Firms that cut up reinforced concrete and quarry stone need a compact tracked diamond wire saw. Their crews run a loop of diamond wire round a column, wall or block and cut it through. They work in basements and on upper floors, reached through 900 mm doorways and by goods lift. The wire can break and whip, so the operator must stand well away and steer by radio. The machine has to leave the lorry and reach the cut before anyone has laid a mains cable. On some sites a crane puts it in place by one hook.

Most buyers are hire fleets. They judge a saw by downtime, by how fast a worn part can be changed on site, and by price. The saw works in rain, cooling water and abrasive slurry.

The maker is a construction-machinery builder with its own machining, sheet-metal, welding, coating and assembly shops. It buys from foundries of every kind, forges, extruders, gear cutters, stampers, rubber and plastics moulders, heat treaters and electrical wholesalers.

| Need | Target or limit |
|---|---|
| Cutting power and supply | 22 kW from a 380 V, three-phase, 63 A site socket |
| Torque at the wire's driving wheel | 230 N m |
| Wire | 8 to 11 mm thick, loops up to 60 m |
| Wire speed | adjustable, up to at least 24 m/s |
| Pull of a snagged wire | 3 kN |
| Length, width, height | 1,500 × 850 × 1,000 mm at most |
| Mass | 430 kg |
| Travel | 1.5 km/h at least; half an hour without mains |
| Wire at rest after a stop command | within 3 s |
| Radio range | 100 m at least |
| Weather | rain, spray and slurry |
| Works cost | about US$12,000 |
| Volume | 200 a year |

The designer's answer:

**What the wire asks for**

Power and torque fix the wheel's speed: 22,000 W / 230 N m = 96 rad/s, or 913 rpm. For 24 m/s at that speed the wire must run on a radius of 251 mm. I put the floor of the groove at 258 mm and allow 1,000 rpm, which gives 27 m/s.

As the wire cuts, slack appears in both strands, so the wheel must retreat about 1 m for each metre of depth. A wheel carriage on rails inside a 1,500 mm machine would need resetting several times in a deep cut. The tracks are there anyway, so the whole machine creeps backwards and the head stays fixed. That saves a slide in the slurry.

I limit the feed to 2 kN of wire pull. At 230 N m the rim force is 230 / 0.258 = 891 N, so the strands carry 1,446 and 554 N. Over half a turn that needs a friction coefficient of ln(2.61) / π = 0.31, and more at speed, as centrifugal force eases the wire off the groove. A rubber liner should give that, but it has to be tested wet.

**Keeping the nose down**

The wire pulls forward at 569 mm above the ground and tries to tip the saw over its front idlers. That is 1.14 kN m at the feed limit and 1.71 kN m at a 3 kN snag.

This decides where the motor goes. A standard 22 kW, 1,500 rpm motor gives 140 N m, so it needs a reduction. With a coaxial gearbox, its 115 kg would hang 91 mm ahead of the idlers' axis. Laid across the deck it sits 462 mm behind them, which is worth 115 × 9.81 × 0.553 = 0.62 kN m. I estimate the hold-down moment at 1.9 kN m with the motor there. Without that share the saw could tip in ordinary cutting, with 230 N m on the upper strand: 1.14 + 0.23 = 1.37 kN m against 1.28.

So a belt joins motor and spindle: four ribs under one band, on pulleys of 128 and 217 mm. Wheel torque is 140 × 217 / 128 × 0.97 = 230 N m. Catalogue pulleys of 132 and 212 mm would give 218 N m, 5% too little. With 132 and 224 mm the torque is there, but on the same 1,650 mm belt the motor would stand 9 mm further forward, without enough room to lay the belt on. So both pulleys are turned to sizes of their own. The motor is 700 mm long and fits across the 850 mm limit. It slides 45 mm forward to lay the belt on and 34 mm back to tension it, pushed by one jack screw.

**Spindle and wheel**

The wheel overhangs, so that an endless wire can be laid on from the side. Two 6211 bearings stand 210 mm apart, and the wire runs 70 mm outside the front one. A snag therefore loads that bearing with 3 × 280 / 210 = 4.0 kN, and the belt's pull beyond the rear bearing adds to it. Its static rating is 29 kN.

Their iron housing is piloted in the 12 mm head plate. A loose collar slides over its rear end and is then bolted to the second plate, so the two welded plates need no boring in line. A lip seal closes each end, and a V-ring keeps slurry off the one behind the wheel.

The disc is aluminium 7075, because it overhangs and has to be braked. The natural-rubber liner wears out. A steel ring with twelve M8 bolts clamps it, so a crew can change it on site. Its groove narrows from about 16 mm at the mouth to a rounded floor, and takes both ends of the wire range.

**Tracks that creep and travel**

Each track has a 1.1 kW brushless motor on a 60:1 hypoid gearbox: 3.5 × 60 × 0.85 = 178 N m. On the cord radius of 92 mm that is 1.93 kN, or 3.9 kN for the pair, against the 2 kN of feed. The ground must also give a grip of 2 / 4.8 = 0.42, which has to be tested in slurry. At 50 rpm the saw travels at 1.7 km/h. Spring-applied brakes hold it.

The sprocket runs 84 mm outside the side plate. Hung on the gearbox's own shaft, it would put the whole track pull into the gearbox's bearings. I give it a shaft in two 6206 bearings in a flanged housing, and the gearbox only turns that shaft. A ring centres the gearbox on the housing's bore.

Two 24 V, 30 Ah lithium packs in series feed the drives. At 46 A, both motors' full rating, they last 30 / 46 h, or 39 minutes before losses. Running the tracks from the mains would be cheaper, but the saw couldn't leave the lorry.

**Making 200 a year**

At this volume and price, plate and sheet need no form tools. The hull, head, deck and guard are mostly laser-cut steel, bent where needed and welded. Side plates are 10 mm S355, the belly pan is 3 mm and the deck 6 mm. The covers are 1.5 mm stainless sheet, because grit would chip paint, and rust soon eats through such thin sheet. Moulded covers would need large tools for 200 sets.

The four rollers are worth a pattern. Each is 180 mm across and 112 mm wide. Turned from solid, it would start as 22 kg of bar and end near 6 kg, so rollers and idlers are sand-cast iron. The metal is poured through the hub and feeds the rim through the web. The web must therefore stay thick at the rim: 11 mm on the roller and 14 mm on the idler.

Shafts, hubs, spacers and caps are turned. The liner is pressed in a mould, since its groove and grip depend on its shape. Motors, gearboxes, bearings, seals, tracks, belt, radio and electrical units are bought.

**Mains beside water**

The 380 V units stand in a closed, gasketed box behind the motor, under the main cover. A fan pushes outside air through the inverter's heat sink, which is its only way out. At 110 m³/h, 650 W warms it by 18 K. Hoods open below keep rain out of both air openings. Only the motor's power and sensor cables cross a moving joint, and that one moves only for belt work.

A stop command or loss of radio cuts the track drives at once. The inverter, still on the mains, brakes the wheel into a resistor. After 3 s its torque is removed and the contactor drops.

**Assembly and service**

Rollers, idlers, gearmotors and sprockets go on the bare hull, then the tracks. Controller and batteries go in from above and in front. The upper frame is bolted on with ten M10 bolts, followed by spindle, motor and belt. Guard, wheel, electrical box and covers come last.

The lifting eye screws into a steel bar over the motor, so the machine doesn't hang on the motor's casting. The eye stands 1.9 / 4.8 = 0.396 m behind the idlers' axis, over the estimated centre of gravity. Above the motor's middle, 66 mm further back, it would let the saw hang about 8° nose-down. This bridge unbolts to change the motor. A jack screw in the middle of each track sets its tension. The batteries slide out through the front hatch, but only after the wheel is off, by six bolts. I accept that for a job done every few years.

**Check against the brief**

- Power and supply: met at the motor, with 22 kW from a 45 A inverter on a 63 A inlet. The belt's loss leaves about 21 kW at the wheel.
- Torque: met by motor and ratio, at 230 N m in continuous work, with nothing to spare if the belt loses more than 3%. The drive gives half as much again, 345 N m, for about a minute. Whether four ribs carry both on a 128 mm pulley isn't shown; the belt's rating has to be worked out with its maker before release.
- Wire: speed met, as 24 m/s takes 1,506 rpm, in effect the motor's rated speed. For 27 m/s it must turn at 1,695 rpm, which its maker has to confirm on 380 V. Thickness met: the groove's 16 mm mouth takes 8 to 11 mm. Loops of 60 m are to be tested; the machine's own travel sets no limit.
- Snag: missed on tipping, and grip to be tested. The estimated margin against tipping is only 1.1, against 1.7 at the feed limit. Both count the two strands as equal; a tighter upper strand lowers them. Holding 3 kN also takes a grip of 3 / 4.8 = 0.62 under the tracks, or the saw slides. With a burst of 345 N m on the upper strand the saw tips: 1.71 + 0.35 = 2.06 kN m against 1.9. Two swing-down skids 300 mm ahead of the idlers' axis must add 4.8 × 0.3 = 1.4 kN m. How they fold, lock and fix to the hull's front, where the idlers' forks slide, has to be worked out.
- Size: met as modelled, at about 1,320 × 770 × 875 mm over tracks, screws and guard, within 1,500 × 850 × 1,000 mm. The nominal 1,200 × 700 is wheel to cabinet, and over the tracks. The motor brake will push the left cover outward; whether it fits in the 80 mm left of the width is to be checked. The skids and the hinged guard must be laid out within the 180 mm left of the length.
- Mass: missed. The pieces add up to about 490 kg, 14% over. The 700 kg eye still carries it. I see no cheap way to shed 60 kg, and the skids, wheel guard and motor brake asked for here will add more; would the buyer accept the excess? They will also shift the centre of gravity, so the eye's place has to be set again with them.
- Travel: speed met, at 1.7 km/h against 1.5. Running time is 39 minutes before losses, to be tested.
- Stop: missed if the mains fails, because the wheel has no friction brake and then coasts. On the mains I expect 2 s, to be tested. A spring-applied motor brake must stop the wheel within 3 s without the mains; its torque and length have to be worked out.
- Radio: met, with a 200 m set for the 100 m asked.
- Weather: to be tested. The air hoods stop rain and spray, but not a jet from below. Two red foam caps, packed with the saw, shut both hoods from below while it is hosed down, unplugged.
- Works cost: not costed; the parts and hours have to be priced against US$12,000 before release. Sheet work without tools, cast rollers and a standard foot-mounted motor serve it.
- Volume: the processes suit 200 a year.

The guard covers only the wheel's upper rear, to about 60° above the axis. The wire in front runs open, and the operator's distance is the protection there. That isn't enough, so guarding is missed: a hinged guard must enclose the rest of the wheel, and a heavy curtain the strands. The guard's hinge and latch, its gaps for the strands and the curtain's hanging have to be worked out.

The model that follows leaves out the foam caps, which are loose kit. It also lacks the skids, the motor brake, the hinged guard and the curtain; I hold its release until they are made and the buyer has answered on the mass.

design.py (build123d, millimetres) builds the pieces and their assembly, and ends with product, the parts list, where each made piece names the folder of its shop programs. Its other words: bodies: what moves as one, the first standing still; joins: how the copies of a body hold; joints: a tree, each at 0 in the pose drawn; stops: copies that meet at the end of a range; couples: gears, screws, belts and cables; followers: pushed along until they touch; rolls: how it runs on the floor; cables: drawn only; order: each copy with the way it comes from, and how far; show: about six seconds of the product at work; along: threaded on before the wire is fixed; yearly: how many are made in a year; spec: the ratings, loads, sizes and flows of such a product; drives: what moves each axis; tools: tool points with their payload. Part 1 of 4:

FILE: design.py
"""Radio-controlled crawler diamond wire saw, 22 kW. The machine's left is +x and its rear +y; x = 0 is the head plate's left face, y = 0 the cabinet's front."""

import functools
import math
from collections import namedtuple

from build123d import *


# ---------------------------------------------------------------- standards
PITCH = {3: 0.5, 4: 0.7, 5: 0.8, 6: 1, 8: 1.25, 10: 1.5, 12: 1.75, 16: 2, 20: 2.5}
CLEAR = {3: 3.2, 4: 4.5, 5: 5.5, 6: 6.6, 8: 9, 10: 11, 12: 13.5, 16: 17.5}
ACROSS_FLATS = {4: 7, 5: 8, 6: 10, 8: 13, 10: 16, 12: 18, 20: 30}
HEX_HEAD = {6: 4, 8: 5.3, 10: 6.4, 12: 7.5}
CAP_HEAD = {4: 7, 5: 8.5, 6: 10, 8: 13, 10: 16}
LOW_HEAD = {3: (5.6, 2.4), 4: (7.6, 2.2), 5: (9.5, 2.75), 6: (10.5, 3.3)}
LOCK_NUT = {4: (3.2, 1.8), 5: (4.7, 1.5), 6: (5.2, 1.8), 10: (8.4, 3), 20: (18, 6)}  # ISO 10511: hexagon and nylon collar
WASHER = {10: (10.5, 20, 2), 12: (13, 24, 2.5), 20: (21, 37, 3)}
KEY = {8: (7, 4, 3.3), 12: (8, 5, 3.3), 14: (9, 5.5, 3.8)}  # DIN 6885: height, depth in the shaft, depth in the hub
Bearing = namedtuple("Bearing", "bore outside width land")
wheel_bearing = Bearing(20, 47, 14, 28.6)  # 6204
drive_bearing = Bearing(30, 62, 16, 40.2)  # 6206
spindle_bearing = Bearing(55, 100, 21, 69.4)  # 6211
Seal = namedtuple("Seal", "bore outside width")
wheel_seal, drive_seal, spindle_seal = Seal(28, 47, 7), Seal(48, 62, 7), Seal(70, 90, 10)  # DIN 3760
tight = 0.015  # interference of a pressed bearing ring (k5, N7); shoulders and end screws locate it
slip = 0.02  # play of a ring or hub that is pushed on by hand
pilot_play, cut_play = 0.06, 0.2  # in a bored hole, and more in a laser-cut one
weld_stud_l, weld_foot_d, weld_foot_t, over_weld_foot = 12, 7.5, 0.8, 8  # ISO 13918 PT M6, and a hole that clears its foot
clinch_d = 8.7  # for an M6 clinch nut
SIDES = (1, -1)

# ---------------------------------------------------------------- tracks
hull_middle = 31  # the x between the tracks; half widths of hull and running gear count from here
track_x, track_w, track_links = 276, 148, 37
track_t, cord_depth, lug_h = 17, 6, 12
first_lug = 59  # along the top run, from the idler's crown
lug_shape = [(15, 3), (20, 9), (30, 10), (35, 6), (47, 7), (53, 13), (70, 15), (70, 3), (58, 1), (51, -6), (35, -7), (33, -15), (23, -16), (20, -7), (15, -5)]
core_r, core_h = 7, 15  # forged drive bars
horn_gap, horn_w, horn_h = 28, 14, 24
tread_z = lug_h + track_t
idler_y, idler_wrap_r = -265, 120
idler_z = tread_z + idler_wrap_r
roller_ys, roller_r, roller_w = (25, 345), 90, 112
roller_z = tread_z + roller_r
sprocket_y, sprocket_wrap_r, sprocket_teeth, sprocket_t = 578, 86.2, 9, 20
sprocket_z = idler_z + idler_wrap_r - sprocket_wrap_r

# ---------------------------------------------------------------- hull
plate_t, side_t = 12, 10
hull_x = 182  # inside of a side plate
side_x = hull_x + side_t
left_wall, right_wall = hull_middle + hull_x, hull_middle - hull_x
track_out = track_x - side_x  # a track's middle, from its side plate
deck_z, deck_t = 420, 6
deck_top = deck_z + deck_t
bulkhead_y, bulkhead_t = 12, 10
pan_t, pan_z, sump_z, pan_back = 3, 146, 88, 678
pan_line = [(bulkhead_y + bulkhead_t, pan_z), (400, pan_z), (458, sump_z), (646, sump_z), (pan_back, 120), (pan_back, 410), (571, 419)]
side_outline = [(-328, 95, 12), (-60, 95, 20), (-45, 80, 20), (650, 80, 20), (686, 116, 20), (686, 412, 10), (572, deck_z), (4, deck_z), (4, 255, 20), (-48, 203, 20), (-328, 203, 12)]
cross_y, cross_z, cross_w, cross_h, cross_wall = -218, 150, 40, 80, 3
vent_d = 6  # lets the tube breathe and drain
rail_w, rail_h, rail_from, rail_to = 20, 20, 30, 570
deck_bolt_x, deck_bolt_ys, frame_hole_d = hull_x - rail_w / 2, (70, 360, 550), 12  # coarse M10 holes take up the two weldments' scatter
Lid = namedtuple("Lid", "x z size t window screws")
hatch_screws = [(-88, 122), (0, 122), (88, 122), *[(u, v) for u in (-88, 88) for v in (24, -74)], (-44, -122), (44, -122)]
hatch = Lid(112, 283, (200, 268), 3, (150, 216), hatch_screws)  # its window passes a battery with a hand above it
tail = Lid(hull_middle, 268, (354, 264), 2, (304, 216), [(55 * i, 120 * j) for i in (-3, -1, 1, 3) for j in (-1, 0, 1) if abs(i) == 3 or j])  # its window passes a gearmotor
gasket_t, gasket_stop, gasket_stop_d = 3, 2, 12  # steel rings in the foam stop its squeeze at a third
drain_y, drain_d = 550, 20  # in the sump

# ---------------------------------------------------------------- rollers, idlers and forks
roller_rim, roller_hub_r, roller_hub_w, roller_span = 25, 32, 104, 52  # the span lies between the bearings
axle_pilot_d, axle_flange_d, axle_flange_t, axle_flats, roller_collar_l = 22, 50, 10, 41, 8
idler_r, idler_w, idler_hub_r, idler_span = idler_wrap_r - core_h, 22, 35, 28
roller_web, idler_web = 11, 14  # at the rim, which is fed through the web as the casting freezes
idler_stack = idler_span + 2 * wheel_bearing.width
idler_hub_w, idler_flats = idler_stack + 2 * (wheel_seal.width + 1), 17  # the flats hold the axle in the fork arm
fork_h, fork_nose, fork_back, fork_t, fork_out = 110, 55, 112, 8, 138
fork_bolts = [(y, z) for y in (-33, 89) for z in (-32, 32)]  # from the idler's axis
slide_range = (-10, 40)
jack_length, jack_block_y, jack_block_t, jack_block_h = 80, -83, 15, 90  # the screw lies in the middle of the track, its head against the fork
jack_head_y = idler_y + fork_back + fork_t + HEX_HEAD[12]
end_washer_d, end_washer_t = 44, 6

# ---------------------------------------------------------------- track drives
drive_pilot_d, drive_flange_d, drive_flange_t, drive_body_d, drive_bolt_circle = 70, 124, 11, 80, 102
drive_span, drive_outer, drive_nose, drive_float = 24, 52, 60, 0.3  # the outer bearing locates the shaft, and the inner one floats
drive_inner = drive_outer - drive_span - 2 * drive_bearing.width
sprocket_pilot_d, sprocket_bolt_circle, sprocket_flange_d, sprocket_hub_end = 50, 72, 92, 122
sprocket_from, sprocket_to = track_out - sprocket_t / 2, track_out + sprocket_t / 2
gear_bore, gear_out, gear_hub_w, gear_bolt_circle, gear_ratio = 25, 82, 112, 150, 60  # size 63 hypoid gearbox with an FA flange
gear_flange_t, bonded_seal = 10, (10.7, 16, 1.5)
gear_recess_d, gear_recess, centring_t, gear_float = 115, 6, 5.5, 2  # a ring in the recess centres the gearbox on the bearings' bore; its hub floats on the shaft
gear_x, pinion_up, gear_input = hull_x - gear_out, 63, 95
travel_motor_w, travel_motor_l, brake_l, encoder_l = 110, 170, 48, 24
Key = namedtuple("Key", "width length z shaft_d")
gear_middle = gear_x - side_x
gear_from, gear_to = gear_middle - gear_hub_w / 2, gear_middle + gear_hub_w / 2
gear_key = Key(8, 90, gear_middle + 4, gear_bore)
sprocket_key = Key(8, 63, 86, drive_bearing.bore)

# ---------------------------------------------------------------- head
wheel_y, wheel_z, wheel_turn = -356, 569, 54
head_x, bearing_plate_x = -plate_t, -152  # right-hand faces
head_back = -2
head_outline = [(-436, deck_top), (head_back, deck_top), (head_back, 700, 10), (-34, 700, 10), (-152, 818, 20), (-443, 818, 35), (-498, 763, 35), (-498, 490, 35)]
head_holes, head_hole_d = [(-423, 797), (-343, 775), (-474, 732), (-436, 716), (-365, 744)], 15  # for a guide pulley's arm
arm_screw = (-396, 754)
knee_xs, knee_reach, knee_z, knee_plate_t = (-146, -22), -300, 280, 10
knee_bolts = [(x, z) for x in (-110, -46) for z in (300, 390)]
housing_d, housing_pilot_d, housing_flange_d, housing_flange_t, housing_bolt_circle = 126, 128, 172, 14, 150
housing_front, housing_rear, housing_bore = 26, -218, 90
collar_d, collar_t, collar_bolt_circle, collar_hole_d = 194, 8, 160, 13  # its coarse holes let it settle where the housing stands
collar_washer = (10.5, 25, 4)  # DIN 7349
rear_seat_d, rear_hole_d = housing_d + 0.1, housing_d + 6  # in the collar and in the bearing plate
cap_t, cap_spigot, cap_bolt_circle, bearing_float = 10, 6, 113, 0.5
cap_wall, cap_bore = 2, 73  # the lip seal stops against this wall, and the V-ring runs on its outside
slinger_w, slinger_shoulder_d = 9, 80  # fitted width of a V-ring VA-70, which is 11 when free, and the hub's shoulder behind it
slinger_back = housing_front + cap_t + slinger_w
front_bearing_x = housing_front - cap_spigot - spindle_bearing.width
rear_bearing_x = housing_rear + cap_spigot + bearing_float
spindle_d, spindle_end_d = 65, 48
shaft_washer_d, shaft_washer_t = 60, 12
sunk_r = 16.8  # head of an ISO 10642 M16
disc_x, disc_web, disc_boss, disc_t, disc_flange = 63, 10, 17, 29, 5
disc_r, liner_seat_r, dish_r, boss_r, dish_fillet = 251, 232, 178, 100, 5
hub_pilot_d, hub_flange_d, hub_flange_t, hub_bolt_circle, hub_front = 76, 140, 14, 108, 82
ring_t, ring_bore_r, rim_bolt_circle = 5, 184, 410
tyre_r, tyre_w, groove_w, groove_depth = 268, 30, 10, 10
liner_squeeze, liner_stretch = 1.5, 2.5  # a side, and on the radius: wet, it is gripped with three times its centrifugal force
rim_washer = (8.4, 18, 2)
hub_seat = hub_front - shaft_washer_t
wheel_key = Key(14, 45, 44, spindle_end_d)

# ---------------------------------------------------------------- main motor (IEC 160L) and belt (ISO 4183 SPB)
motor_y, motor_height, motor_r, motor_shoulder_x, motor_end_x = 197, 160, 150, -215, 375
motor_rail_w, motor_rail_h, motor_rail_wall, motor_rail_from, motor_rail_to = 40, 20, 3, 4, 384
rail_top = deck_top + motor_rail_h
motor_z = rail_top + motor_height
motor_travel, rail_slot_w = (-45, 34), 12.6  # ISO 155: forward to lay the belt on, back to take it up
foot_xs, foot_span, foot_t, foot_w, foot_reach = (-107, 147), 254, 22, 70, 146
motor_shaft_d, motor_shaft_l, motor_boss_x = 42, 110, 80
nut_bar_w, nut_bar_l = 28, 280
motor_jack_z, motor_jack_l = rail_top + foot_t / 2, 110
belt_x, belt_ribs, rib_pitch, pulley_w = -284, 4, 19, 82
datum_w, over_datum, under_datum, rib_depth = 14, 3.5, 14, 9.5
motor_pulley_d, wheel_pulley_d, pulley_web, pulley_hub_d, pulley_dish_d = 128, 217, 18, 96, 171  # turned to these sizes, which suit the torque, the belt and the motor's slide
pulley_right, pulley_left = belt_x - pulley_w / 2, belt_x + pulley_w / 2
pulley_key = Key(14, 80, -281, spindle_end_d)
motor_key = Key(12, 90, -270, motor_shaft_d)

# ---------------------------------------------------------------- lifting bridge: a bar over the motor, from the head plate to the deck
eye_x, eye_y, eye_shank = 18, 131, 27  # over the centre of gravity
bridge_w, bridge_t, bridge_from, bridge_to = 60, 25, 58, 383
hanger_bolts = [(-22, 640), (-22, 680)]
leg_t, leg_foot_w, leg_toe = 8, 120, 338
leg_bolts = [(eye_x + side * 45, 360) for side in SIDES]
leg_seat_w, leg_seat_h = 40, 20

# ---------------------------------------------------------------- guard
guard_w, guard_t = 126, 4
guard_line = [(-193, 875), (-42, 724), (-42, 470)]
guard_screws = [(-176, 792), (-92, 690), (-92, 490)]
lug_x, lug_t, lug_corner, lug_hole_d = 54, 6, (-69, 873), 34
pad_size, pad_t, pad_down, pad_bolts = (110, 150), 5, 95, [(-42, -45), (42, -45), (-42, 45), (42, 45)]
pad_sleeve, pad_washer = (6.4, 10, 4.5), (6.4, 18, 1.6)

# ---------------------------------------------------------------- covers
skin = 1.5
finger_gap = 11  # widest slot that keeps a finger out
cover_right, cover_left, cover_back, cover_top = -225, 389, 580, 785
cover_line = [(0, deck_z), (0, 758), (55, cover_top), (cover_back, cover_top), (cover_back, deck_z)]
vent_y, vent_z, vent_r, vent_ring_r, vent_pitch, vent_slot = 189, 605, 134, 149, 28, 14
window_from, window_to, window_top = 405, 560, 757
shroud_x, shroud_top, shroud_front, facet = -377, 710, -503, 70
shroud_rear = [(216, shroud_top), (315, 646), (315, deck_top + 1.2)]  # clears the belt at the end of its take-up
shroud_back = shroud_rear[-1][0]
shroud_line = [(shroud_front + 65, deck_top + 1.2), (shroud_front, 494), (shroud_front, shroud_top - facet), (shroud_front + facet, shroud_top), *shroud_rear]
shroud_screw = (-206, -116)
posts, post_d = [(-200, 570), (-24, 590)], 20
post_l = bearing_plate_x - shroud_x - skin
cover_screws = [(407, 470), (525, 735)]
hood_w, hood_h, hood_depth, hood_slope, hood_flange = 128, 160, 55, 45, 12  # open below, they keep rain and spray from the air openings
hoods = [(483, 424), (430, 598)]  # middle of the lower edge, over intake and exhaust

# ---------------------------------------------------------------- electrical cabinet: a shut box under the main cover
foam_t, foam_squeezed = 5, 3.5
panel_t, partition_y, panel_x, fan_panel_x, lip, land = 3, 392, 332, cover_right + skin, 36, 26  # the lands are the flanges under the lid
partition_face, panel_face, fan_panel_face = partition_y + panel_t, panel_x + panel_t, fan_panel_x + panel_t
cabinet_top, cabinet_back, cabinet_left, lid_t = 776, 571, panel_x + land, 1.2
sill_t, sill_h = 4, 18
lid_xs = (fan_panel_x + land - 9, cabinet_left - 9)
lid_top_screws = [(x, partition_y + land - 9) for x in (-180, 70, 320)] + [(x, 500) for x in lid_xs]
lid_side_screws = [(x, z) for x in lid_xs for z in (580, 735)]
lid_sill_screws = [(x, deck_top + sill_h / 2) for x in (-180, 70, 320)]
cover_pad_t = cover_top - skin - cabinet_top - gasket_stop - lid_t + 0.3
partition_feet = [(x, 415) for x in (-170, 0, 280)]
panel_feet = [(312, y) for y in (455, 550)]
panel_screws = [(312, z) for z in (560, 660)]
fan_panel_screws = [(fan_panel_x + 20, z) for z in (455, 545)]
Grommet = namedtuple("Grommet", "x z hole cable")
motor_grommet, sensor_grommet = Grommet(-70, 490, 25, 18), Grommet(-107, 555, 12, 5)
deck_slot, deck_slot_size = (118, 535), (128, 44)
earth_stud, panel_earth, deck_earth, hull_earth = (72, 572), (500, 750), (96, 475), (630, 379)
fan_at, fan_size, fan_depth, fan_holes, fan_guard_t, filter_t = (483, 508), 120, 38, 105, 4, 10
exhaust_at, exhaust_size, duct_l = (430, 680), (50, 150), 20  # the section of the inverter's heat sink
board_at, board_size, board_holes, board_t, standoff_l = (182, 612), (130, 80), (120, 70), 1.6, 12
board_y = partition_y + standoff_l
board_plugs = {"supply": (-42, 29), "stop": (-14, 29), "inputs": (28, 29), "left brake": (-38, -29), "right brake": (0, -29), "contactor": (38, -29)}
din_rails, din_length, din_holes = [(187, 722), (171, 502)], 204, 190
inlet_at, socket_at, breaker_at, stop_at, key_at, reset_at, aerial_at = (478, 495), (445, 612), (447, 705), (525, 612), (525, 675), (525, 725), (545, 565)

# ---------------------------------------------------------------- batteries and wall units
battery_size = (131, 195, 155)  # two packs of size U1; the left one stands behind the hatch, and slides straight out over sill and cross member
battery_y = bulkhead_y + bulkhead_t + foam_squeezed + battery_size[1] / 2
floor_z, battery_z = pan_z + pan_t, cross_z + cross_h / 2 + 2
tray_x, tray_t, tray_h = hatch.x - battery_size[0] / 2, 2, 30
tray_half, tray_back = battery_size[0] + foam_squeezed, battery_y + battery_size[1] / 2 + foam_squeezed  # inside its lips
battery_post_x, battery_post_l = tray_half + tray_t + post_d / 2, battery_z + battery_size[2] + foam_squeezed - floor_z
hatch_pad, hatch_pad_z = (110, 40, 20), 230
wall_z = 352  # of the units on the hull's walls, above the mud and the gearmotors

# ---------------------------------------------------------------- transmitter
remote_at, remote_turn, remote_size = (181, 469, cover_top), -20, (80, 190, 42)
remote_face = remote_size[2] - 4
toggles, bare_toggle, blue_knob, yellow_knob = [(-18, -16), (-18, 20), (18, 20)], (18, -16), (-18, 58), (18, 58)
bush_d, bush_l = 12, 8  # of the switches and potentiometers


# ================================================================ drawing aids
def corner(a, b, c, radius):
    """Start, middle and end of the arc that rounds the corner b."""
    u, v = (a - b).normalized(), (c - b).normalized()
    half = math.radians(u.get_angle(v)) / 2
    run = radius / math.tan(half)
    return [b + u * run, b + (u + v).normalized() * (radius / math.sin(half) - radius), b + v * run]


def outline(corners):
    """A flat face through corners (u, v); a third number rounds that corner."""
    area = sum(a[0] * b[1] - a[1] * b[0] for a, b in zip(corners, [*corners[1:], corners[0]]))
    corners = corners if area > 0 else corners[::-1]
    p = [Vector(*c[:2]) for c in corners]
    turns = [corner(p[i - 1], p[i], p[(i + 1) % len(p)], c[2]) if len(c) > 2 else [p[i]] for i, c in enumerate(corners)]
    edges = []
    for this, following in zip(turns, turns[1:] + turns[:1]):
        if len(this) == 3:
            edges.append(Edge.make_three_point_arc(*this))
        if (this[-1] - following[0]).length > 1e-6:
            edges.append(Edge.make_line(this[-1], following[0]))
    return Face(Wire(edges))


def fold_lines(line, t, r):
    """Both faces of a bent sheet: the line itself, and the face t to its left (right, if negative); r is the inner radius."""
    p = [Vector(*c) for c in line]
    ways = [(b - a).normalized() for a, b in zip(p, p[1:])]
    near, far = [], []
    for point, u, v in zip(p, ways[:1] + ways, ways + ways[-1:]):
        other = point + Vector(-u.Y - v.Y, u.X + v.X) * (t / (1 + u.dot(v)))
        turn = u.cross(v).Z * t
        radii = ((), ()) if abs(turn) < 1e-9 else ((r + abs(t),), (r,)) if turn > 0 else ((r,), (r + abs(t),))
        near.append((point.X, point.Y, *radii[0]))
        far.append((other.X, other.Y, *radii[1]))
    return near, far


def folded(line, t, r):
    near, far = fold_lines(line, t, r)
    return outline(near + far[::-1])


def spun(section):
    """The half section (r, z) of a round piece, ready to be revolved."""
    return Plane.XZ * outline(section)


def mirrored(half):
    """A section that is the same on both sides of z = 0."""
    return half + [(r, -z, *more) for r, z, *more in half[::-1] if z]


def sleeve(bore, outside, length, edge=0.4):
    a, b = bore / 2, outside / 2
    return [(a, edge), (a + edge, 0), (b - edge, 0), (b, edge), (b, length - edge), (b - edge, length), (a + edge, length), (a, length - edge)]


def tapped_end(d, depth, z, way):
    """Section of a blind tapped hole in the end face at z, from its point to its mouth; way is out of the face."""
    core, floor = (d - PITCH[d]) / 2, depth + 3 * PITCH[d]
    return [(0, z - way * (floor + 0.6 * core)), (core, z - way * floor), (core, z - way * depth), (d / 2, z - way * depth), (d / 2, z)]


def ring_of(circle, count, start=0):
    return [(circle / 2 * math.cos(a), circle / 2 * math.sin(a)) for a in (math.radians(start + 360 * k / count) for k in range(count))]


def square_of(w, h):
    return [(i * w / 2, j * h / 2) for i in (-1, 1) for j in (-1, 1)]


def around(centre, spots):
    return [(centre[0] + u, centre[1] + v) for u, v in spots]


def holes(d, spots):
    """Round holes in the sketch at hand."""
    with Locations(*spots):
        Circle(d / 2, mode=Mode.SUBTRACT)


def drilled(d, places, depth):
    """Holes that run from each place along its -z."""
    with Locations(*places):
        Cylinder(d / 2, depth, align=TOP, mode=Mode.SUBTRACT)


def blind_thread(d, depth):
    return Solid.revolve(spun(tapped_end(d, depth, 0, 1) + [(0, 0)]), 360, Axis.Z)


def key_plane(key):
    """The floor of a keyseat on the +x side of a shaft along z."""
    return Plane((key.shaft_d / 2 - KEY[key.width][1], 0, key.z), x_dir=(0, 0, 1), z_dir=(1, 0, 0))


def key_outline(key):
    return outline([(u, v, key.width / 2) for u, v in ((-key.length / 2, -key.width / 2), (key.length / 2, -key.width / 2), (key.length / 2, key.width / 2), (-key.length / 2, key.width / 2))])


def keyseat(key):
    extrude(key_plane(key) * key_outline(key), 10, mode=Mode.SUBTRACT)


def keyway_size(key):
    return key.width + 0.04, key.shaft_d / 2 + KEY[key.width][2]


def keyway(key):
    width, depth = keyway_size(key)
    Box(depth, width, 1000, align=(Align.MIN, Align.CENTER, Align.CENTER), mode=Mode.SUBTRACT)


def facing(point, way, x_dir=None):
    """A place whose z points along way."""
    return Plane(point, x_dir=x_dir or ((0, 1, 0) if way[0] else (1, 0, 0)), z_dir=way).location


def across(x, y=0, z=0, side=1, turn=0):
    """A place whose z points across the machine, to the left (side 1) or the right; its x is then the machine's y, and its y points up on the left and down on the right."""
    return facing((x, y, z), (side, 0, 0)) * Rot(0, 0, side * turn)


def abreast(side, half_width):
    return hull_middle + side * half_width


def outboard(side, out, y, z, turn=0):
    """The same, measured outward from a side plate."""
    return across(abreast(side, side_x + out), y, z, side, turn)


def forward(x, y, z):
    return facing((x, y, z), (0, -1, 0))


def rearward(x, y, z):
    return facing((x, y, z), (0, 1, 0))


BOTTOM, TOP = (Align.CENTER, Align.CENTER, Align.MIN), (Align.CENTER, Align.CENTER, Align.MAX)
FLIP = Rot(180, 0, 0)


# ================================================================ standard parts
def hexagon(d, height):
    """A hexagon with chamfered corners, on z = 0."""
    flats = ACROSS_FLATS[d] / 2
    with BuildPart() as part:
        with BuildSketch():
            RegularPolygon(flats, 6, major_radius=False)
        extrude(amount=height)
        revolve(spun([(0, 0), (1.2 * flats, 0), (1.2 * flats, height - 0.16 * flats), (0.98 * flats, height), (0, height)]), Axis.Z, mode=Mode.INTERSECT)
    return part.part


def shank(d, length):
    return [(0, -length), (d / 2 - 0.4, -length), (d / 2, 0.4 - length), (d / 2, 0)]


@functools.cache
def make_hex_bolt(d, length):
    head = hexagon(d, HEX_HEAD[d])
    with BuildPart() as part:
        add(head)
        revolve(spun(shank(d, length) + [(0, 0)]), Axis.Z)
    return part.part


def socket_screw(section, top, key):
    with BuildPart() as part:
        revolve(spun(section), Axis.Z)
        with BuildSketch(Plane.XY.offset(top)):
            RegularPolygon(key / 2, 6, major_radius=False)
        extrude(amount=-key / 2, mode=Mode.SUBTRACT)
    return part.part


@functools.cache
def make_cap_screw(d, length):
    r = CAP_HEAD[d] / 2
    return socket_screw(shank(d, length) + [(r, 0), (r, 0.9 * d), (r - 0.1 * d, d), (0, d)], d, 0.8 * d)


@functools.cache
def make_button_screw(d, length):
    head, height = LOW_HEAD[d]
    return socket_screw(shank(d, length) + [(head / 2, 0), (head / 2, 0.2 * height), (0.42 * head, 0.6 * height), (0.26 * head, height), (0, height)], height, 0.6 * d)


@functools.cache
def make_sunk_screw(d, length):
    return socket_screw(shank(d, length)[:-1] + [(d / 2, d / 2 - sunk_r), (sunk_r, 0), (0, 0)], 0, 10)


@functools.cache
def make_nut(d, height, collar=0):
    body = hexagon(d, height)
    with BuildPart() as part:
        add(body)
        if collar:
            Cylinder(0.45 * ACROSS_FLATS[d], height + collar, align=BOTTOM)
        Cylinder(d / 2, 100, mode=Mode.SUBTRACT)
    return part.part


def make_lock_nut(d):
    return make_nut(d, *LOCK_NUT[d])


def make_dome_nut():
    body = hexagon(8, 6.4)
    with BuildPart() as part:
        add(body)
        revolve(spun([(0, 6.4), (6.15, 6.4), (6.15, 16, 6), (0, 16)]), Axis.Z)
        Cylinder(4, 9.6, align=BOTTOM, mode=Mode.SUBTRACT)
    return part.part


def make_clinch_nut():
    return round_piece([(3, -0.9), (clinch_d / 2, -0.9), (clinch_d / 2, 0), (5.5, 0), (5.5, 4), (3, 4)])


@functools.cache
def make_stud(d, length):
    return round_piece([(0, 0), (d / 2, 0), (d / 2, length - 0.4), (d / 2 - 0.4, length), (0, length)])


@functools.cache
def make_ring(bore, outside, width):
    with BuildPart() as part:
        Cylinder(outside / 2, width, align=BOTTOM)
        Cylinder(bore / 2, width, align=BOTTOM, mode=Mode.SUBTRACT)
    return part.part


def make_washer(d):
    return make_ring(*WASHER[d])


def make_inner_ring(bearing):
    return make_ring(bearing.bore, bearing.land, bearing.width)


@functools.cache
def make_outer_ring(bearing):
    """The outer ring with its balls and recessed seals."""
    a, b, w = bearing.land / 2 + 0.3, bearing.outside / 2, bearing.width
    land = b - 0.15 * (b - bearing.bore / 2) - 1.5
    with BuildPart() as part:
        revolve(spun([(a, 0.3), (land, 0.3), (land, 0), (b, 0), (b, w), (land, w), (land, w - 0.3), (a, w - 0.3)]), Axis.Z)
    return part.part


@functools.cache
def make_lip_seal(seal):
    """Its rubber jacket is a little larger than the bore."""
    a, b, w = seal.bore / 2, seal.outside / 2 + 0.05, seal.width
    return round_piece([(b, 0), (b, w), (a + 1, w), (a + 1, 0.5 * w), (a - 0.3, 0.3 * w), (a + 2.5, 0.15 * w), (a + 3, w - 2), (b - 2, w - 2), (b - 2, 0)])


@functools.cache
def make_key(key):
    with BuildPart() as part:
        extrude(key_outline(key), KEY[key.width][0])
    return part.part


@functools.cache
def make_weld_stud():
    return round_piece([(0, 0), (weld_foot_d / 2, 0), (weld_foot_d / 2, weld_foot_t), (3, weld_foot_t), (3, weld_stud_l - 0.4), (2.6, weld_stud_l), (0, weld_stud_l)])


def make_foam_pad(length, width, t):
    with BuildPart() as part:
        Box(length, width, t, align=BOTTOM)
    return part.part


def round_piece(section):
    with BuildPart() as part:
        revolve(spun(section), Axis.Z)
    return part.part


# ================================================================ hull
def make_side_plate():
    with BuildPart() as part:
        with BuildSketch():
            add(outline(side_outline))
            holes(axle_pilot_d, [(y, roller_z) for y in roller_ys])
            holes(drive_pilot_d + cut_play, [(sprocket_y, sprocket_z)])
            holes(10, around((sprocket_y, sprocket_z), ring_of(drive_bolt_circle, 4)))
            holes(CLEAR[10], around((sprocket_y, sprocket_z), ring_of(gear_bolt_circle, 4, 45)))
            with Locations(*around((idler_y + sum(slide_range) / 2, idler_z), fork_bolts)):
                SlotOverall(slide_range[1] - slide_range[0] + 10.2, 12, mode=Mode.SUBTRACT)
        extrude(amount=side_t)
    return part.part


def make_bulkhead():
    with BuildPart() as part:
        with BuildSketch():
            add(outline([(right_wall, pan_z), (left_wall, pan_z), (left_wall, deck_z), (right_wall, deck_z)]))
            with Locations((hatch.x, hatch.z)):
                RectangleRounded(*hatch.window, 15, mode=Mode.SUBTRACT)
            holes(6, around(hatch, hatch.screws))
            holes(10, knee_bolts)
        extrude(amount=bulkhead_t)
    return part.part


def make_belly_pan():
    with BuildPart() as part:
        extrude(Plane.YZ * folded(pan_line, pan_t, 5), hull_x, both=True)
        with BuildSketch(Plane(rearward(0, pan_back, tail.z))):
            RectangleRounded(*tail.window, 15)
        extrude(amount=-pan_t, mode=Mode.SUBTRACT)
        drilled(drain_d, [Pos(0, drain_y, sump_z + pan_t)], pan_t)
    return part.part


def make_drain_plug():
    r = drain_d / 2
    return round_piece([(0, -2.5), (r + 4, -2.5, 1), (r + 4, 0), (r, 0), (r, pan_t), (r + 1, pan_t), (r - 1, pan_t + 2), (r - 3, pan_t + 2), (r - 3, 0), (0, 0)])


def make_cross_member():
    with BuildPart() as part:
        with BuildSketch(Plane.YZ):
            RectangleRounded(cross_w, cross_h, 2 * cross_wall)
            RectangleRounded(cross_w - 2 * cross_wall, cross_h - 2 * cross_wall, cross_wall, mode=Mode.SUBTRACT)
        extrude(amount=hull_x, both=True)
        drilled(vent_d, [Pos(0, 0, -cross_h / 2) * FLIP], cross_wall)
    return part.part


def make_deck_rail():
    with BuildPart() as part:
        with Locations((0, (rail_from + rail_to) / 2, 0)):
            Box(rail_w, rail_to - rail_from, rail_h, align=TOP)
        drilled(10, [Pos(0, y, 0) for y in deck_bolt_ys], rail_h)
    return part.part


def make_jack_block():
    """Reaches from the side plate to the middle of the track."""
    with BuildPart() as part:
        with BuildSketch():
            add(outline([(0, -jack_block_h / 2), (track_out + 16, -16, 10), (track_out + 16, 16, 10), (0, jack_block_h / 2)]))
            holes(12, [(track_out, 0)])
        extrude(amount=jack_block_t)
    return part.part


def lid_plate(lid):
    with BuildPart() as part:
        with BuildSketch():
            RectangleRounded(*lid.size, 10)
            holes(CLEAR[6], lid.screws)
        extrude(amount=lid.t)
    return part.part


def lid_gasket(lid):
    with BuildPart() as part:
        with BuildSketch():
            RectangleRounded(*lid.size, 10)
            RectangleRounded(*lid.window, 15, mode=Mode.SUBTRACT)
            holes(gasket_stop_d, lid.screws)
        extrude(amount=gasket_t)
    return part.part


def make_hatch():
    return lid_plate(hatch)


def make_hatch_gasket():
    return lid_gasket(hatch)


def make_tail_cover():
    return lid_plate(tail)


def make_tail_gasket():
    return lid_gasket(tail)


# ================================================================ track
def track_runs():
    """The track's inner face, clockwise from the idler's crown: for each wheel (y, z, r) the directions from its centre to where the track arrives and leaves."""
    wheels = [(sprocket_y, sprocket_z, sprocket_wrap_r), (roller_ys[1], roller_z, roller_r), (idler_y, idler_z, idler_wrap_r)]
    dy, dz = sprocket_y - roller_ys[1], sprocket_z - roller_z
    rise = math.atan2(dz, dy) + math.asin((roller_r - sprocket_wrap_r) / math.hypot(dy, dz))
    normals = [math.pi / 2, rise - math.pi / 2, -math.pi / 2, -1.5 * math.pi]
    return [(Vector(y, z), r, a, b) for (y, z, r), a, b in zip(wheels, normals, normals[1:])]


def way_at(angle):
    return Vector(math.cos(angle), math.sin(angle))


def track_legs():
    """Straights and arcs in turn: length along the cords, and the place at a share of that length (y outward, z across)."""
    legs, runs = [], track_runs()
    for (before, r0, _, _), (centre, r, a, b) in zip(runs[-1:] + runs, runs):
        p, q = before + way_at(a) * r0, centre + way_at(a) * r
        legs.append(((q - p).length, lambda f, p=p, q=q, a=a: Pos(p + (q - p) * f) * Rot(0, 0, math.degrees(a) - 90)))
        legs.append(((a - b) * (r + cord_depth), lambda f, c=centre, r=r, a=a, b=b: Pos(c + way_at(a + (b - a) * f) * r) * Rot(0, 0, math.degrees(a + (b - a) * f) - 90)))
    return legs


track_length = sum(length for length, _ in track_legs())
link_pitch = track_length / track_links
sprocket_turn = 90 - math.degrees((first_lug - track_legs()[0][0]) % link_pitch / (sprocket_wrap_r + cord_depth))


def on_track(s):
    s %= track_length
    for length, place in track_legs():
        if s <= length:
            return place(s / length)
        s -= length


def track_loop(out):
    runs, edges = track_runs(), []
    for (before, r0, _, _), (centre, r, a, b) in zip(runs[-1:] + runs, runs):
        edges.append(Edge.make_line(before + way_at(a) * (r0 + out), centre + way_at(a) * (r + out)))
        edges.append(Edge.make_three_point_arc(*(centre + way_at(t) * (r + out) for t in (a, (a + b) / 2, b))))
    return Face(Wire(edges))


def make_track():
    """Rubber track with steel cords, a forged core with two guide horns at each link, and two staggered rows of lugs."""
    with BuildPart() as lug:
        foot = [(43 + (u - 43) * 1.08, v * 1.5) for u, v in lug_shape]
        loft([Plane((0, up, 0), x_dir=(0, 0, 1), z_dir=(0, 1, 0)) * outline(shape) for up, shape in ((track_t - 4, foot), (track_t + lug_h, lug_shape))], ruled=True)
    with BuildPart() as core:
        extrude(outline([(-core_r, 2), (-core_r, -core_h, core_r), (core_r, -core_h, core_r), (core_r, 2)]), horn_gap / 2, both=True)
        for side in SIDES:
            extrude(Pos(0, 0, side * horn_gap / 2) * outline([(-14, 3), (-6, -horn_h), (6, -horn_h), (14, 3)]), side * horn_w)
    links = [first_lug + k * link_pitch for k in range(track_links)]
    with BuildPart() as part:
        extrude(track_loop(track_t) - track_loop(0), track_w / 2, both=True)
        with Locations(*[on_track(s) for s in links], *[on_track(s + link_pitch / 2) * Rot(0, 180, 0) for s in links]):
            add(lug.part)
        with Locations(*[on_track(s) for s in links]):
            add(core.part)
        Box(track_length, lug_h, track_w, align=(Align.CENTER, Align.MAX, Align.CENTER), mode=Mode.SUBTRACT)  # lugs flatten on the ground
    return part.part


# ================================================================ rollers and idlers
wheel_seat_r = (wheel_bearing.outside - tight) / 2
wheel_waist_r = 20  # between the bearing seats
axle_r = (wheel_bearing.bore - slip) / 2
roller_edge, roller_inside = roller_w / 2, roller_w / 2 - roller_rim
roller_half = [
    (wheel_waist_r, roller_span / 2), (wheel_seat_r, roller_span / 2), (wheel_seat_r, roller_hub_w / 2 - 1), (wheel_seat_r + 1, roller_hub_w / 2), (roller_hub_r - 1, roller_hub_w / 2),
    (roller_hub_r + 1, 43, 4), (roller_r - 10, roller_inside + roller_web, 4), (roller_r - 8, roller_edge), (roller_r - 1.5, roller_edge), (roller_r, roller_edge - 1.5),
    (roller_r, roller_inside), (roller_r - 18, roller_inside), (roller_hub_r - 2, roller_inside - 2, 8)]
roller_section = mirrored(roller_half)
idler_half = [
    (wheel_waist_r, idler_span / 2), (wheel_seat_r, idler_span / 2), (wheel_seat_r, idler_hub_w / 2 - 1), (wheel_seat_r + 1, idler_hub_w / 2), (idler_hub_r, idler_hub_w / 2),
    (idler_hub_r + 2, 8, 5), (idler_r - 14, idler_web / 2, 4), (idler_r - 10, idler_w / 2), (idler_r - 2, idler_w / 2), (idler_r, idler_w / 2 - 2)]
idler_section = mirrored(idler_half)
roller_first = track_out - roller_span / 2 - wheel_bearing.width
roller_last = track_out + roller_span / 2 + wheel_bearing.width
roller_end, land_r = roller_last + roller_collar_l, wheel_seal.bore / 2
axle_pilot_r, axle_thread_end = (axle_pilot_d - pilot_play) / 2, -40
axle_relief = (-side_t, 4 - side_t)
roller_axle_section = [
    (0, axle_thread_end), (8, axle_thread_end), (10, axle_thread_end + 2), (10, axle_relief[0]), (8.2, axle_relief[0]), (8.2, axle_relief[1]),
    (axle_pilot_r - 0.5, axle_relief[1]), (axle_pilot_r, axle_relief[1] + 0.5), (axle_pilot_r, 0),
    (axle_flange_d / 2, 0), (axle_flange_d / 2, axle_flange_t - 1), (axle_flange_d / 2 - 1, axle_flange_t), (land_r, axle_flange_t, 3), (land_r, roller_first - 1.5), (land_r - 0.6, roller_first),
    (axle_r, roller_first), (axle_r, roller_end - 1.5), (axle_r - 1, roller_end - 0.5), *tapped_end(10, 22, roller_end - 0.5, 1)[::-1]]
idler_axle_head = 30
idler_axle_section = [(0, 0.3), (idler_axle_head / 2 - 0.8, 0.3), (idler_axle_head / 2 - 0.8, 0.8), (axle_r, idler_axle_head / 2 - axle_r), (axle_r, fork_out - 1.5), (axle_r - 1, fork_out - 0.5), *tapped_end(12, 25, fork_out - 0.5, 1)[::-1]]
idler_flat_l = fork_t + 2
spacer_bore, spacer_d, collar_bore = 20.4, 27, wheel_bearing.bore + pilot_play  # the seals run on the collars
inner_collar_l, outer_collar_l = track_out - idler_stack / 2 - plate_t, fork_out - fork_t - track_out - idler_stack / 2
roller_spacer_section = sleeve(spacer_bore, spacer_d, roller_span)
idler_spacer_section = sleeve(spacer_bore, spacer_d, idler_span)
inner_collar_section = sleeve(collar_bore, wheel_seal.bore, inner_collar_l, 0.6)
outer_collar_section = sleeve(collar_bore, wheel_seal.bore, outer_collar_l, 0.6)
roller_collar_section = sleeve(collar_bore, wheel_seal.bore, roller_collar_l, 0.6)
end_washer_section = sleeve(CLEAR[12], end_washer_d, end_washer_t, 0.6)


def make_roller():
    return round_piece(roller_section)


def make_roller_axle():
    with BuildPart() as part:
        revolve(spun(roller_axle_section), Axis.Z)
        with Locations(*[(side * (axle_flats / 2 + 10), 0, 0) for side in SIDES]):
            Box(20, axle_flange_d, 4 * axle_flange_t, mode=Mode.SUBTRACT)  # spanner flats
    return part.part


def make_roller_spacer():
    return round_piece(roller_spacer_section)


def make_roller_collar():
    return round_piece(roller_collar_section)


def make_idler():
    return round_piece(idler_section)


def make_idler_axle():
    with BuildPart() as part:
        revolve(spun(idler_axle_section), Axis.Z)
        with Locations(*[(0, side * (idler_flats / 2 + 5), fork_out) for side in SIDES]):
            Box(wheel_bearing.bore, 10, idler_flat_l, align=TOP, mode=Mode.SUBTRACT)
    return part.part


def make_idler_spacer():
    return round_piece(idler_spacer_section)


def make_inner_collar():
    return round_piece(inner_collar_section)


def make_outer_collar():
    return round_piece(outer_collar_section)


def make_end_washer():
    return round_piece(end_washer_section)


def fork_outline(back):
    return outline([(-fork_nose, -fork_h / 2, 30), (back, -fork_h / 2), (back, fork_h / 2), (-fork_nose, fork_h / 2, 30)])


def make_slide_plate():
    with BuildPart() as part:
        with BuildSketch():
            add(fork_outline(fork_back))
            holes(10, fork_bolts)
        extrude(amount=plate_t)
        with Locations(FLIP):
            CounterSinkHole(wheel_bearing.bore / 2, idler_axle_head / 2, plate_t, 90)
    return part.part


def make_fork_arm():
    with BuildPart() as part:
        extrude(Plane.XZ * folded([(-fork_nose, fork_out), (fork_back + fork_t, fork_out), (fork_back + fork_t, 2)], -fork_t, 10), fork_h / 2, both=True)
        extrude(fork_outline(2 * fork_back), fork_out, mode=Mode.INTERSECT)
        with BuildSketch(Plane.XY.offset(fork_out)):
            Circle(wheel_bearing.bore / 2 + cut_play)
            Rectangle(2 * wheel_bearing.bore, idler_flats + 2 * cut_play, mode=Mode.INTERSECT)
        extrude(amount=-fork_t, mode=Mode.SUBTRACT)
    return part.part


# ================================================================ track drive
drive_seat_r, drive_float_r, drive_pilot_r = (drive_bearing.outside - tight) / 2, (drive_bearing.outside + slip) / 2, (drive_pilot_d - pilot_play) / 2
drive_between = (drive_inner + drive_bearing.width, drive_outer - drive_bearing.width)
drive_housing_section = [
    (drive_float_r + 0.8, -9), (drive_pilot_r - 0.8, -9), (drive_pilot_r, -8.2), (drive_pilot_r, 0), (drive_flange_d / 2, 0), (drive_flange_d / 2, drive_flange_t - 1), (drive_flange_d / 2 - 1, drive_flange_t),
    (drive_body_d / 2, drive_flange_t, 2), (drive_body_d / 2, drive_nose - 1), (drive_body_d / 2 - 1, drive_nose), (drive_seat_r + 0.8, drive_nose), (drive_seat_r, drive_nose - 0.8),
    (drive_seat_r, drive_between[1]), (27.5, drive_between[1]), (27.5, drive_between[0] + drive_float), (drive_float_r, drive_between[0] + drive_float), (drive_float_r, -8.2)]
drive_journal_r, drive_end_r, drive_tail_r, drive_relief_r = (drive_bearing.bore + tight) / 2, (drive_bearing.bore - slip) / 2, (gear_bore - slip) / 2, drive_bearing.bore / 2 - 0.1
drive_tail, drive_collar = gear_from + 1, gear_to + gear_float
drive_shaft_section = [
    (0, drive_tail), (drive_tail_r - 1, drive_tail), (drive_tail_r, drive_tail + 1), (drive_tail_r, drive_collar), (18, drive_collar), (19, drive_collar + 1), (19, drive_inner),
    (drive_journal_r, drive_inner), (drive_journal_r, drive_outer - 0.5),
    (drive_end_r, drive_outer), (drive_end_r, sprocket_hub_end - 2), (drive_end_r - 1, sprocket_hub_end - 1), *tapped_end(12, 25, sprocket_hub_end - 1, 1)[::-1]]
drive_relief = (drive_between[0] + 2, drive_between[1] - 2)  # each bearing is pressed over a seat only; the spacer sits on the seats' ends
sprocket_pilot_r, sprocket_neck_r = (sprocket_pilot_d - pilot_play) / 2, drive_seal.bore / 2
sprocket_hub_section = [
    (15.8, drive_outer), (18.5, drive_outer), (19.5, drive_outer + 1), (sprocket_neck_r - 1, drive_outer + 1), (sprocket_neck_r, drive_outer + 2), (sprocket_neck_r, sprocket_from - 12),
    (sprocket_flange_d / 2 - 1, sprocket_from - 12), (sprocket_flange_d / 2, sprocket_from - 11), (sprocket_flange_d / 2, sprocket_from), (sprocket_pilot_r, sprocket_from), (sprocket_pilot_r, sprocket_to - 1),
    (sprocket_neck_r, sprocket_to + 1), (sprocket_neck_r, sprocket_hub_end - 1), (sprocket_neck_r - 1, sprocket_hub_end), (15.5, sprocket_hub_end), (15, sprocket_hub_end - 0.5), (15, drive_outer + 0.8)]
drive_spacer_section = sleeve(30.4, 38, drive_span)
centring_r, centring_spigot_r, centring_face = (gear_recess_d - pilot_play) / 2, drive_float_r - pilot_play / 2, -side_t - (gear_recess - centring_t) / 2
centring_ring_section = [
    (27.5, centring_face - centring_t), (centring_r - 0.6, centring_face - centring_t), (centring_r, centring_face - centring_t + 0.6), (centring_r, centring_face), (centring_spigot_r, centring_face),
    (centring_spigot_r, drive_inner - 1.1), (centring_spigot_r - 0.6, drive_inner - 0.5), (27.5, drive_inner - 0.5)]


def make_drive_housing():
    with BuildPart() as part:
        revolve(spun(drive_housing_section), Axis.Z)
        drilled(CLEAR[10], [Pos(u, v, drive_flange_t) for u, v in ring_of(drive_bolt_circle, 4)], drive_flange_t)
    return part.part


def make_drive_shaft():
    with BuildPart() as part:
        revolve(spun(drive_shaft_section), Axis.Z)
        revolve(spun([(r, z) for r, ends in ((drive_relief_r, drive_relief), (19, drive_relief[::-1])) for z in ends]), Axis.Z, mode=Mode.SUBTRACT)
        keyseat(gear_key)
        keyseat(sprocket_key)
    return part.part


def make_drive_spacer():
    return round_piece(drive_spacer_section)


def make_centring_ring():
    return round_piece(centring_ring_section)


def make_sprocket_hub():
    with BuildPart() as part:
        revolve(spun(sprocket_hub_section), Axis.Z)
        keyway(sprocket_key)
        drilled(8, [Pos(u, v, sprocket_from) for u, v in ring_of(sprocket_bolt_circle, 6, 30)], 12)
    return part.part


def make_sprocket():
    root = sprocket_wrap_r - core_h
    with BuildPart() as part:
        with BuildSketch():
            Circle(sprocket_wrap_r - 1.5)
            with PolarLocations(root, sprocket_teeth):
                add(outline([(0, -6.5, 7.5), (20, -14), (20, 14), (0, 6.5, 7.5)]), mode=Mode.SUBTRACT)
            Circle(sprocket_pilot_d / 2, mode=Mode.SUBTRACT)
            holes(CLEAR[8], ring_of(sprocket_bolt_circle, 6, 30))
        extrude(amount=sprocket_t)
    return part.part


def make_left_gearbox():
    """Case of the gearbox; z is the output axis, with the flange at +z, and the motor sits at -x."""
    with BuildPart() as part:
        with BuildSketch():
            RectangleRounded(144, 144, 22)
        extrude(amount=44, both=True)
        Cylinder(48, gear_hub_w - 6)
        Cylinder(52, gear_out, align=BOTTOM)
        with BuildSketch(Plane.XY.offset(gear_out)):
            Circle(88)
            Rectangle(142, 142, mode=Mode.INTERSECT)
        extrude(amount=-gear_flange_t)
        with Locations(facing((-gear_input, pinion_up, 0), (1, 0, 0))):
            Cylinder(40, gear_input + 76, align=BOTTOM)
            Cylinder(travel_motor_w / 2, 12, align=BOTTOM)
            Cylinder(16, gear_input + 60, align=BOTTOM, mode=Mode.SUBTRACT)
        Cylinder(54, 34, mode=Mode.SUBTRACT)
        Cylinder(20.1, 2 * gear_out, mode=Mode.SUBTRACT)
        drilled(80, [Pos(0, 0, gear_out)], gear_out - gear_hub_w / 2)
        drilled(gear_recess_d, [Pos(0, 0, gear_out)], gear_recess)
        drilled(CLEAR[10], [Pos(u, v, gear_out) for u, v in ring_of(gear_bolt_circle, 4, 45)], gear_flange_t)
    return part.part


def make_right_gearbox():
    left = make_left_gearbox()
    with BuildPart() as part:
        add(mirror(left, Plane.XZ, mode=Mode.PRIVATE))
    return part.part


def make_output_wheel():
    with BuildPart() as part:
        Cylinder(20, gear_hub_w)
        Cylinder(pinion_up - 14.5, 26)
        Cylinder(25, 33.8)  # shoulders for the gearbox's own bearings
        Cylinder(gear_bore / 2, gear_hub_w, mode=Mode.SUBTRACT)
        keyway(gear_key)
    return part.part

def make_travel_motor():
    """Stator and frame; z runs from the gearbox's input flange to the brake, x is up."""
    with BuildPart() as part:
        with BuildSketch():
            Rectangle(travel_motor_w, travel_motor_w)
            Circle(68, mode=Mode.INTERSECT)
        extrude(amount=travel_motor_l)
        with Locations(facing((travel_motor_w / 2, 0, 130), (1, 0, 0))):
            Box(34, 34, 10, align=BOTTOM)
            Cylinder(11, 22, align=BOTTOM)
        with Locations((0, 0, travel_motor_l / 2)):
            Cylinder(29, 120, mode=Mode.SUBTRACT)
        Cylinder(9.6, travel_motor_l, align=BOTTOM, mode=Mode.SUBTRACT)
    return part.part


def make_travel_rotor():
    """Magnet rotor with the pinion on its shaft."""
    end = travel_motor_l + brake_l + 12
    return round_piece([(0, -gear_input - 55), (9.5, -gear_input - 55), (9.5, -gear_input - 25), (14, -gear_input - 25), (14, 25 - gear_input), (9.5, 25 - gear_input), (9.5, 30), (28, 30), (28, 140), (9.5, 140), (9.5, end), (0, end)])


def make_travel_brake():
    with BuildPart() as part:
        revolve(spun([(9.6, 0), (50, 0), (50, 8), (46, 8), (46, 16), (50, 16), (50, brake_l, 4), (9.6, brake_l)]), Axis.Z)
        with Locations(facing((45, 0, 32), (1, 0, 0))):
            Cylinder(6, 17, align=BOTTOM)
    return part.part


def make_travel_encoder():
    with BuildPart() as part:
        revolve(spun([(9.6, 0), (30, 0), (30, encoder_l, 3), (0, encoder_l), (0, 14), (9.6, 14)]), Axis.Z)
        with Locations(facing((25, 0, encoder_l / 2), (1, 0, 0))):
            Cylinder(6, 17, align=BOTTOM)
    return part.part


# ================================================================ upper frame
motor_bolts = [(x, motor_y + side * foot_span / 2) for x in foot_xs for side in SIDES]
deck_bolts = [(abreast(side, deck_bolt_x), y) for side in SIDES for y in deck_bolt_ys]


def make_deck():
    right, left, back, tongue = cover_right + skin + 1, cover_left - skin - 1, cover_back - skin - 1, shroud_x
    with BuildPart() as part:
        with BuildSketch():
            add(outline([(tongue, -440, 5), (6, -440, 5), (6, skin + 1, 5), (left, skin + 1, 5), (left, window_from - 5, 5), (panel_face + 3, window_from - 5, 5), (panel_face + 3, back, 5), (right, back, 5), (right, shroud_back, 2), (tongue, shroud_back, 5)]))
            with Locations((-80, -235)):
                with GridLocations(17, 195, 6, 2):
                    SlotOverall(180, finger_gap, rotation=90, mode=Mode.SUBTRACT)  # outlet of the motor's air, and drain
            with Locations((315, vent_y)):
                with GridLocations(20, 150, 6, 2):
                    SlotOverall(135, finger_gap, rotation=90, mode=Mode.SUBTRACT)  # second inlet under the motor's fan
            with Locations(deck_slot):
                SlotOverall(*deck_slot_size, mode=Mode.SUBTRACT)
            holes(frame_hole_d, deck_bolts)
            holes(6, partition_feet + panel_feet)
            holes(CLEAR[6], [deck_earth])
            holes(5, [tuple(place.position)[:2] for unit in (receiver, resistor) for place in unit.fixings(0)])
        extrude(amount=deck_t)
    return part.part


def make_head_plate():
    with BuildPart() as part:
        with BuildSketch():
            add(outline(head_outline))
            holes(housing_pilot_d, [(wheel_y, wheel_z)])
            holes(10, around((wheel_y, wheel_z), ring_of(housing_bolt_circle, 6)))
            holes(head_hole_d, head_holes)
            holes(8, guard_screws + [arm_screw])
            holes(CLEAR[12], hanger_bolts)
        extrude(amount=plate_t)
    return part.part


def make_bearing_plate():
    top = shroud_top - skin - 3
    with BuildPart() as part:
        with BuildSketch():
            add(outline([(-425, deck_top), (head_back, deck_top), (head_back, top - 30, 10), (head_back - 30, top, 10), (-330, top, 20), (-460, 630, 40), (-460, 480, 20)]))
            holes(rear_hole_d, [(wheel_y, wheel_z)])
            holes(10, around((wheel_y, wheel_z), ring_of(collar_bolt_circle, 6)))
            with Locations((-112, 560)):
                RectangleRounded(120, 170, 35, mode=Mode.SUBTRACT)
        extrude(amount=plate_t)
    return part.part


def make_housing_collar():
    """Slid over the housing's rear end and then bolted to the bearing plate, so that the two plates need not be in line"""
    with BuildPart() as part:
        with BuildSketch():
            Circle(collar_d / 2)
            Circle(rear_seat_d / 2, mode=Mode.SUBTRACT)
            holes(collar_hole_d, ring_of(collar_bolt_circle, 6))
        extrude(amount=collar_t)
    return part.part


def make_cover_lug():
    """Carries the belt cover's top screw"""
    reach = bearing_plate_x - shroud_screw[0]
    with BuildPart() as part:
        with BuildSketch():
            add(outline([(-12, -12, 10), (reach, -12), (reach, 12), (-12, 12, 10)]))
            holes(6, [(0, 0)])
        extrude(amount=plate_t)
    return part.part


def make_knee():
    back = bulkhead_y - knee_plate_t
    with BuildPart() as part:
        extrude(outline([(knee_reach, deck_z), (knee_reach, deck_z - 15, 10), (-30, knee_z + 8, 20), (back, knee_z + 8), (back, deck_z)]), plate_t)
    return part.part


def make_knee_plate():
    with BuildPart() as part:
        with BuildSketch():
            add(outline([(knee_xs[0] - 4, knee_z, 8), (knee_xs[1] + plate_t + 8, knee_z, 8), (knee_xs[1] + plate_t + 8, deck_z), (knee_xs[0] - 4, deck_z)]))
            holes(frame_hole_d, knee_bolts)
        extrude(amount=knee_plate_t)
    return part.part


motor_rail_y, motor_rail_l = (motor_rail_from + motor_rail_to) / 2, motor_rail_to - motor_rail_from
rail_slots = [[motor_y - motor_rail_y + side * foot_span / 2 + end - way * (rail_slot_w - 12.2) / 2 for end, way in zip(motor_travel, (-1, 1))] for side in SIDES]


def make_motor_rail():
    """A slotted tube; the nut bar slides in it with the motor."""
    with BuildPart() as part:
        with BuildSketch(Plane.XZ):
            RectangleRounded(motor_rail_w, motor_rail_h, 2 * motor_rail_wall)
            RectangleRounded(motor_rail_w - 2 * motor_rail_wall, motor_rail_h - 2 * motor_rail_wall, motor_rail_wall, mode=Mode.SUBTRACT)
        extrude(amount=motor_rail_l / 2, both=True)
        with BuildSketch():
            for a, b in rail_slots:
                SlotCenterPoint((0, (a + b) / 2), (0, b), rail_slot_w)
        extrude(amount=motor_rail_h, mode=Mode.SUBTRACT)
    return part.part


def make_nut_bar():
    with BuildPart() as part:
        with BuildSketch():
            RectangleRounded(nut_bar_w, nut_bar_l, 3)
            holes(12, [(0, side * foot_span / 2) for side in SIDES])
        extrude(amount=plate_t)
    return part.part


def make_motor_lug():
    """Stands astride the rail's mouth, so that the nut bar passes under it."""
    half, gap, up, under = motor_rail_w / 2 + 10, nut_bar_w / 2 + 1, motor_jack_z - deck_top, motor_rail_h - 2
    with BuildPart() as part:
        with BuildSketch():
            add(outline([(-half, 0), (-gap, 0), (-gap, under, 1), (gap, under, 1), (gap, 0), (half, 0), (half, up + 15, 15), (-half, up + 15, 15)]))
            holes(12, [(0, up)])
        extrude(amount=plate_t)
    return part.part


bridge_top, leg_seat_top = cover_top - skin, deck_top + leg_seat_h
leg_seat_x, leg_seat_l = sum(foot_xs) / 2, foot_span - motor_rail_w


def make_bridge_bar():
    with BuildPart() as part:
        with Locations((0, (bridge_from + bridge_to) / 2, 0)):
            Box(bridge_w, bridge_to - bridge_from, bridge_t, align=TOP)
        drilled(16, [Pos(0, eye_y, 0)], bridge_t)
    return part.part


def make_bridge_hanger():
    """Rises from the head plate's bolts, under the belt cover's edge and round the motor in its foremost place."""
    (y, low), under = hanger_bolts[0], shroud_top - skin - 1.5
    with BuildPart() as part:
        with BuildSketch():
            add(outline([(y - 20, low - 20, 8), (bridge_from + 80, low - 20), (bridge_from + 80, bridge_top - 2), (bridge_from, bridge_top - 2), (skin + 3, 754), (skin + 3, under, 3), (y - 20, under, 8)]))
            holes(2 * motor_r + 8, [(motor_y + motor_travel[0], motor_z)])
            holes(12, hanger_bolts)
        extrude(amount=plate_t)
    return part.part


def make_bridge_leg():
    back, top = bridge_to + leg_t, bridge_top - 2
    half = [(leg_foot_w / 2, leg_seat_top), (leg_foot_w / 2, leg_seat_top + 40), (bridge_w / 2, leg_seat_top + 140), (bridge_w / 2, top)]
    with BuildPart() as part:
        extrude(Plane.YZ * folded([(leg_toe, leg_seat_top), (back, leg_seat_top), (back, top)], leg_t, 12), leg_foot_w / 2, both=True)
        extrude(Plane.XZ * outline(half + [(-u, v) for u, v in half[::-1]]), -back, mode=Mode.INTERSECT)
        drilled(frame_hole_d, [Pos(x - eye_x, y, leg_seat_top + leg_t) for x, y in leg_bolts], leg_t)
    return part.part


def make_leg_seat():
    """Lies across the deck from rail to rail."""
    with BuildPart() as part:
        Box(leg_seat_l, leg_seat_w, leg_seat_h, align=TOP)
        drilled(10, [Pos(x - leg_seat_x, 0, 0) for x, _ in leg_bolts], leg_seat_h)
    return part.part


post_thread = 14


def post_section(length, screw):
    return [(0, 0), (post_d / 2, 0), (post_d / 2, length - 1), (post_d / 2 - 1, length), *tapped_end(screw, post_thread, length, 1)[::-1]]


def make_cover_post():
    return round_piece(post_section(post_l, 6))


# ================================================================ spindle and flywheel; z of the round pieces is the machine's x
spindle_seat_r, housing_pilot_r, housing_r = (spindle_bearing.outside + slip) / 2, (housing_pilot_d - pilot_play) / 2, housing_d / 2
rear_seat_end = rear_bearing_x + spindle_bearing.width + bearing_float
spindle_housing_section = [
    (spindle_seat_r + 1, housing_rear), (housing_r - 1, housing_rear), (housing_r, housing_rear + 1), (housing_r, -134), (54, -110), (54, -45), (housing_pilot_r, -20), (housing_pilot_r, 0),
    (housing_flange_d / 2, 0), (housing_flange_d / 2, housing_flange_t - 1), (housing_flange_d / 2 - 1, housing_flange_t), (housing_r, housing_flange_t), (housing_r, housing_front - 1), (housing_r - 1, housing_front),
    (spindle_seat_r + 1, housing_front), (spindle_seat_r, housing_front - 1), (spindle_seat_r, front_bearing_x), (housing_bore / 2, front_bearing_x),
    (housing_bore / 2, rear_seat_end), (spindle_seat_r, rear_seat_end), (spindle_seat_r, housing_rear + 1)]
cap_spigot_r, seal_seat_r = (spindle_bearing.outside - pilot_play) / 2, spindle_seal.outside / 2
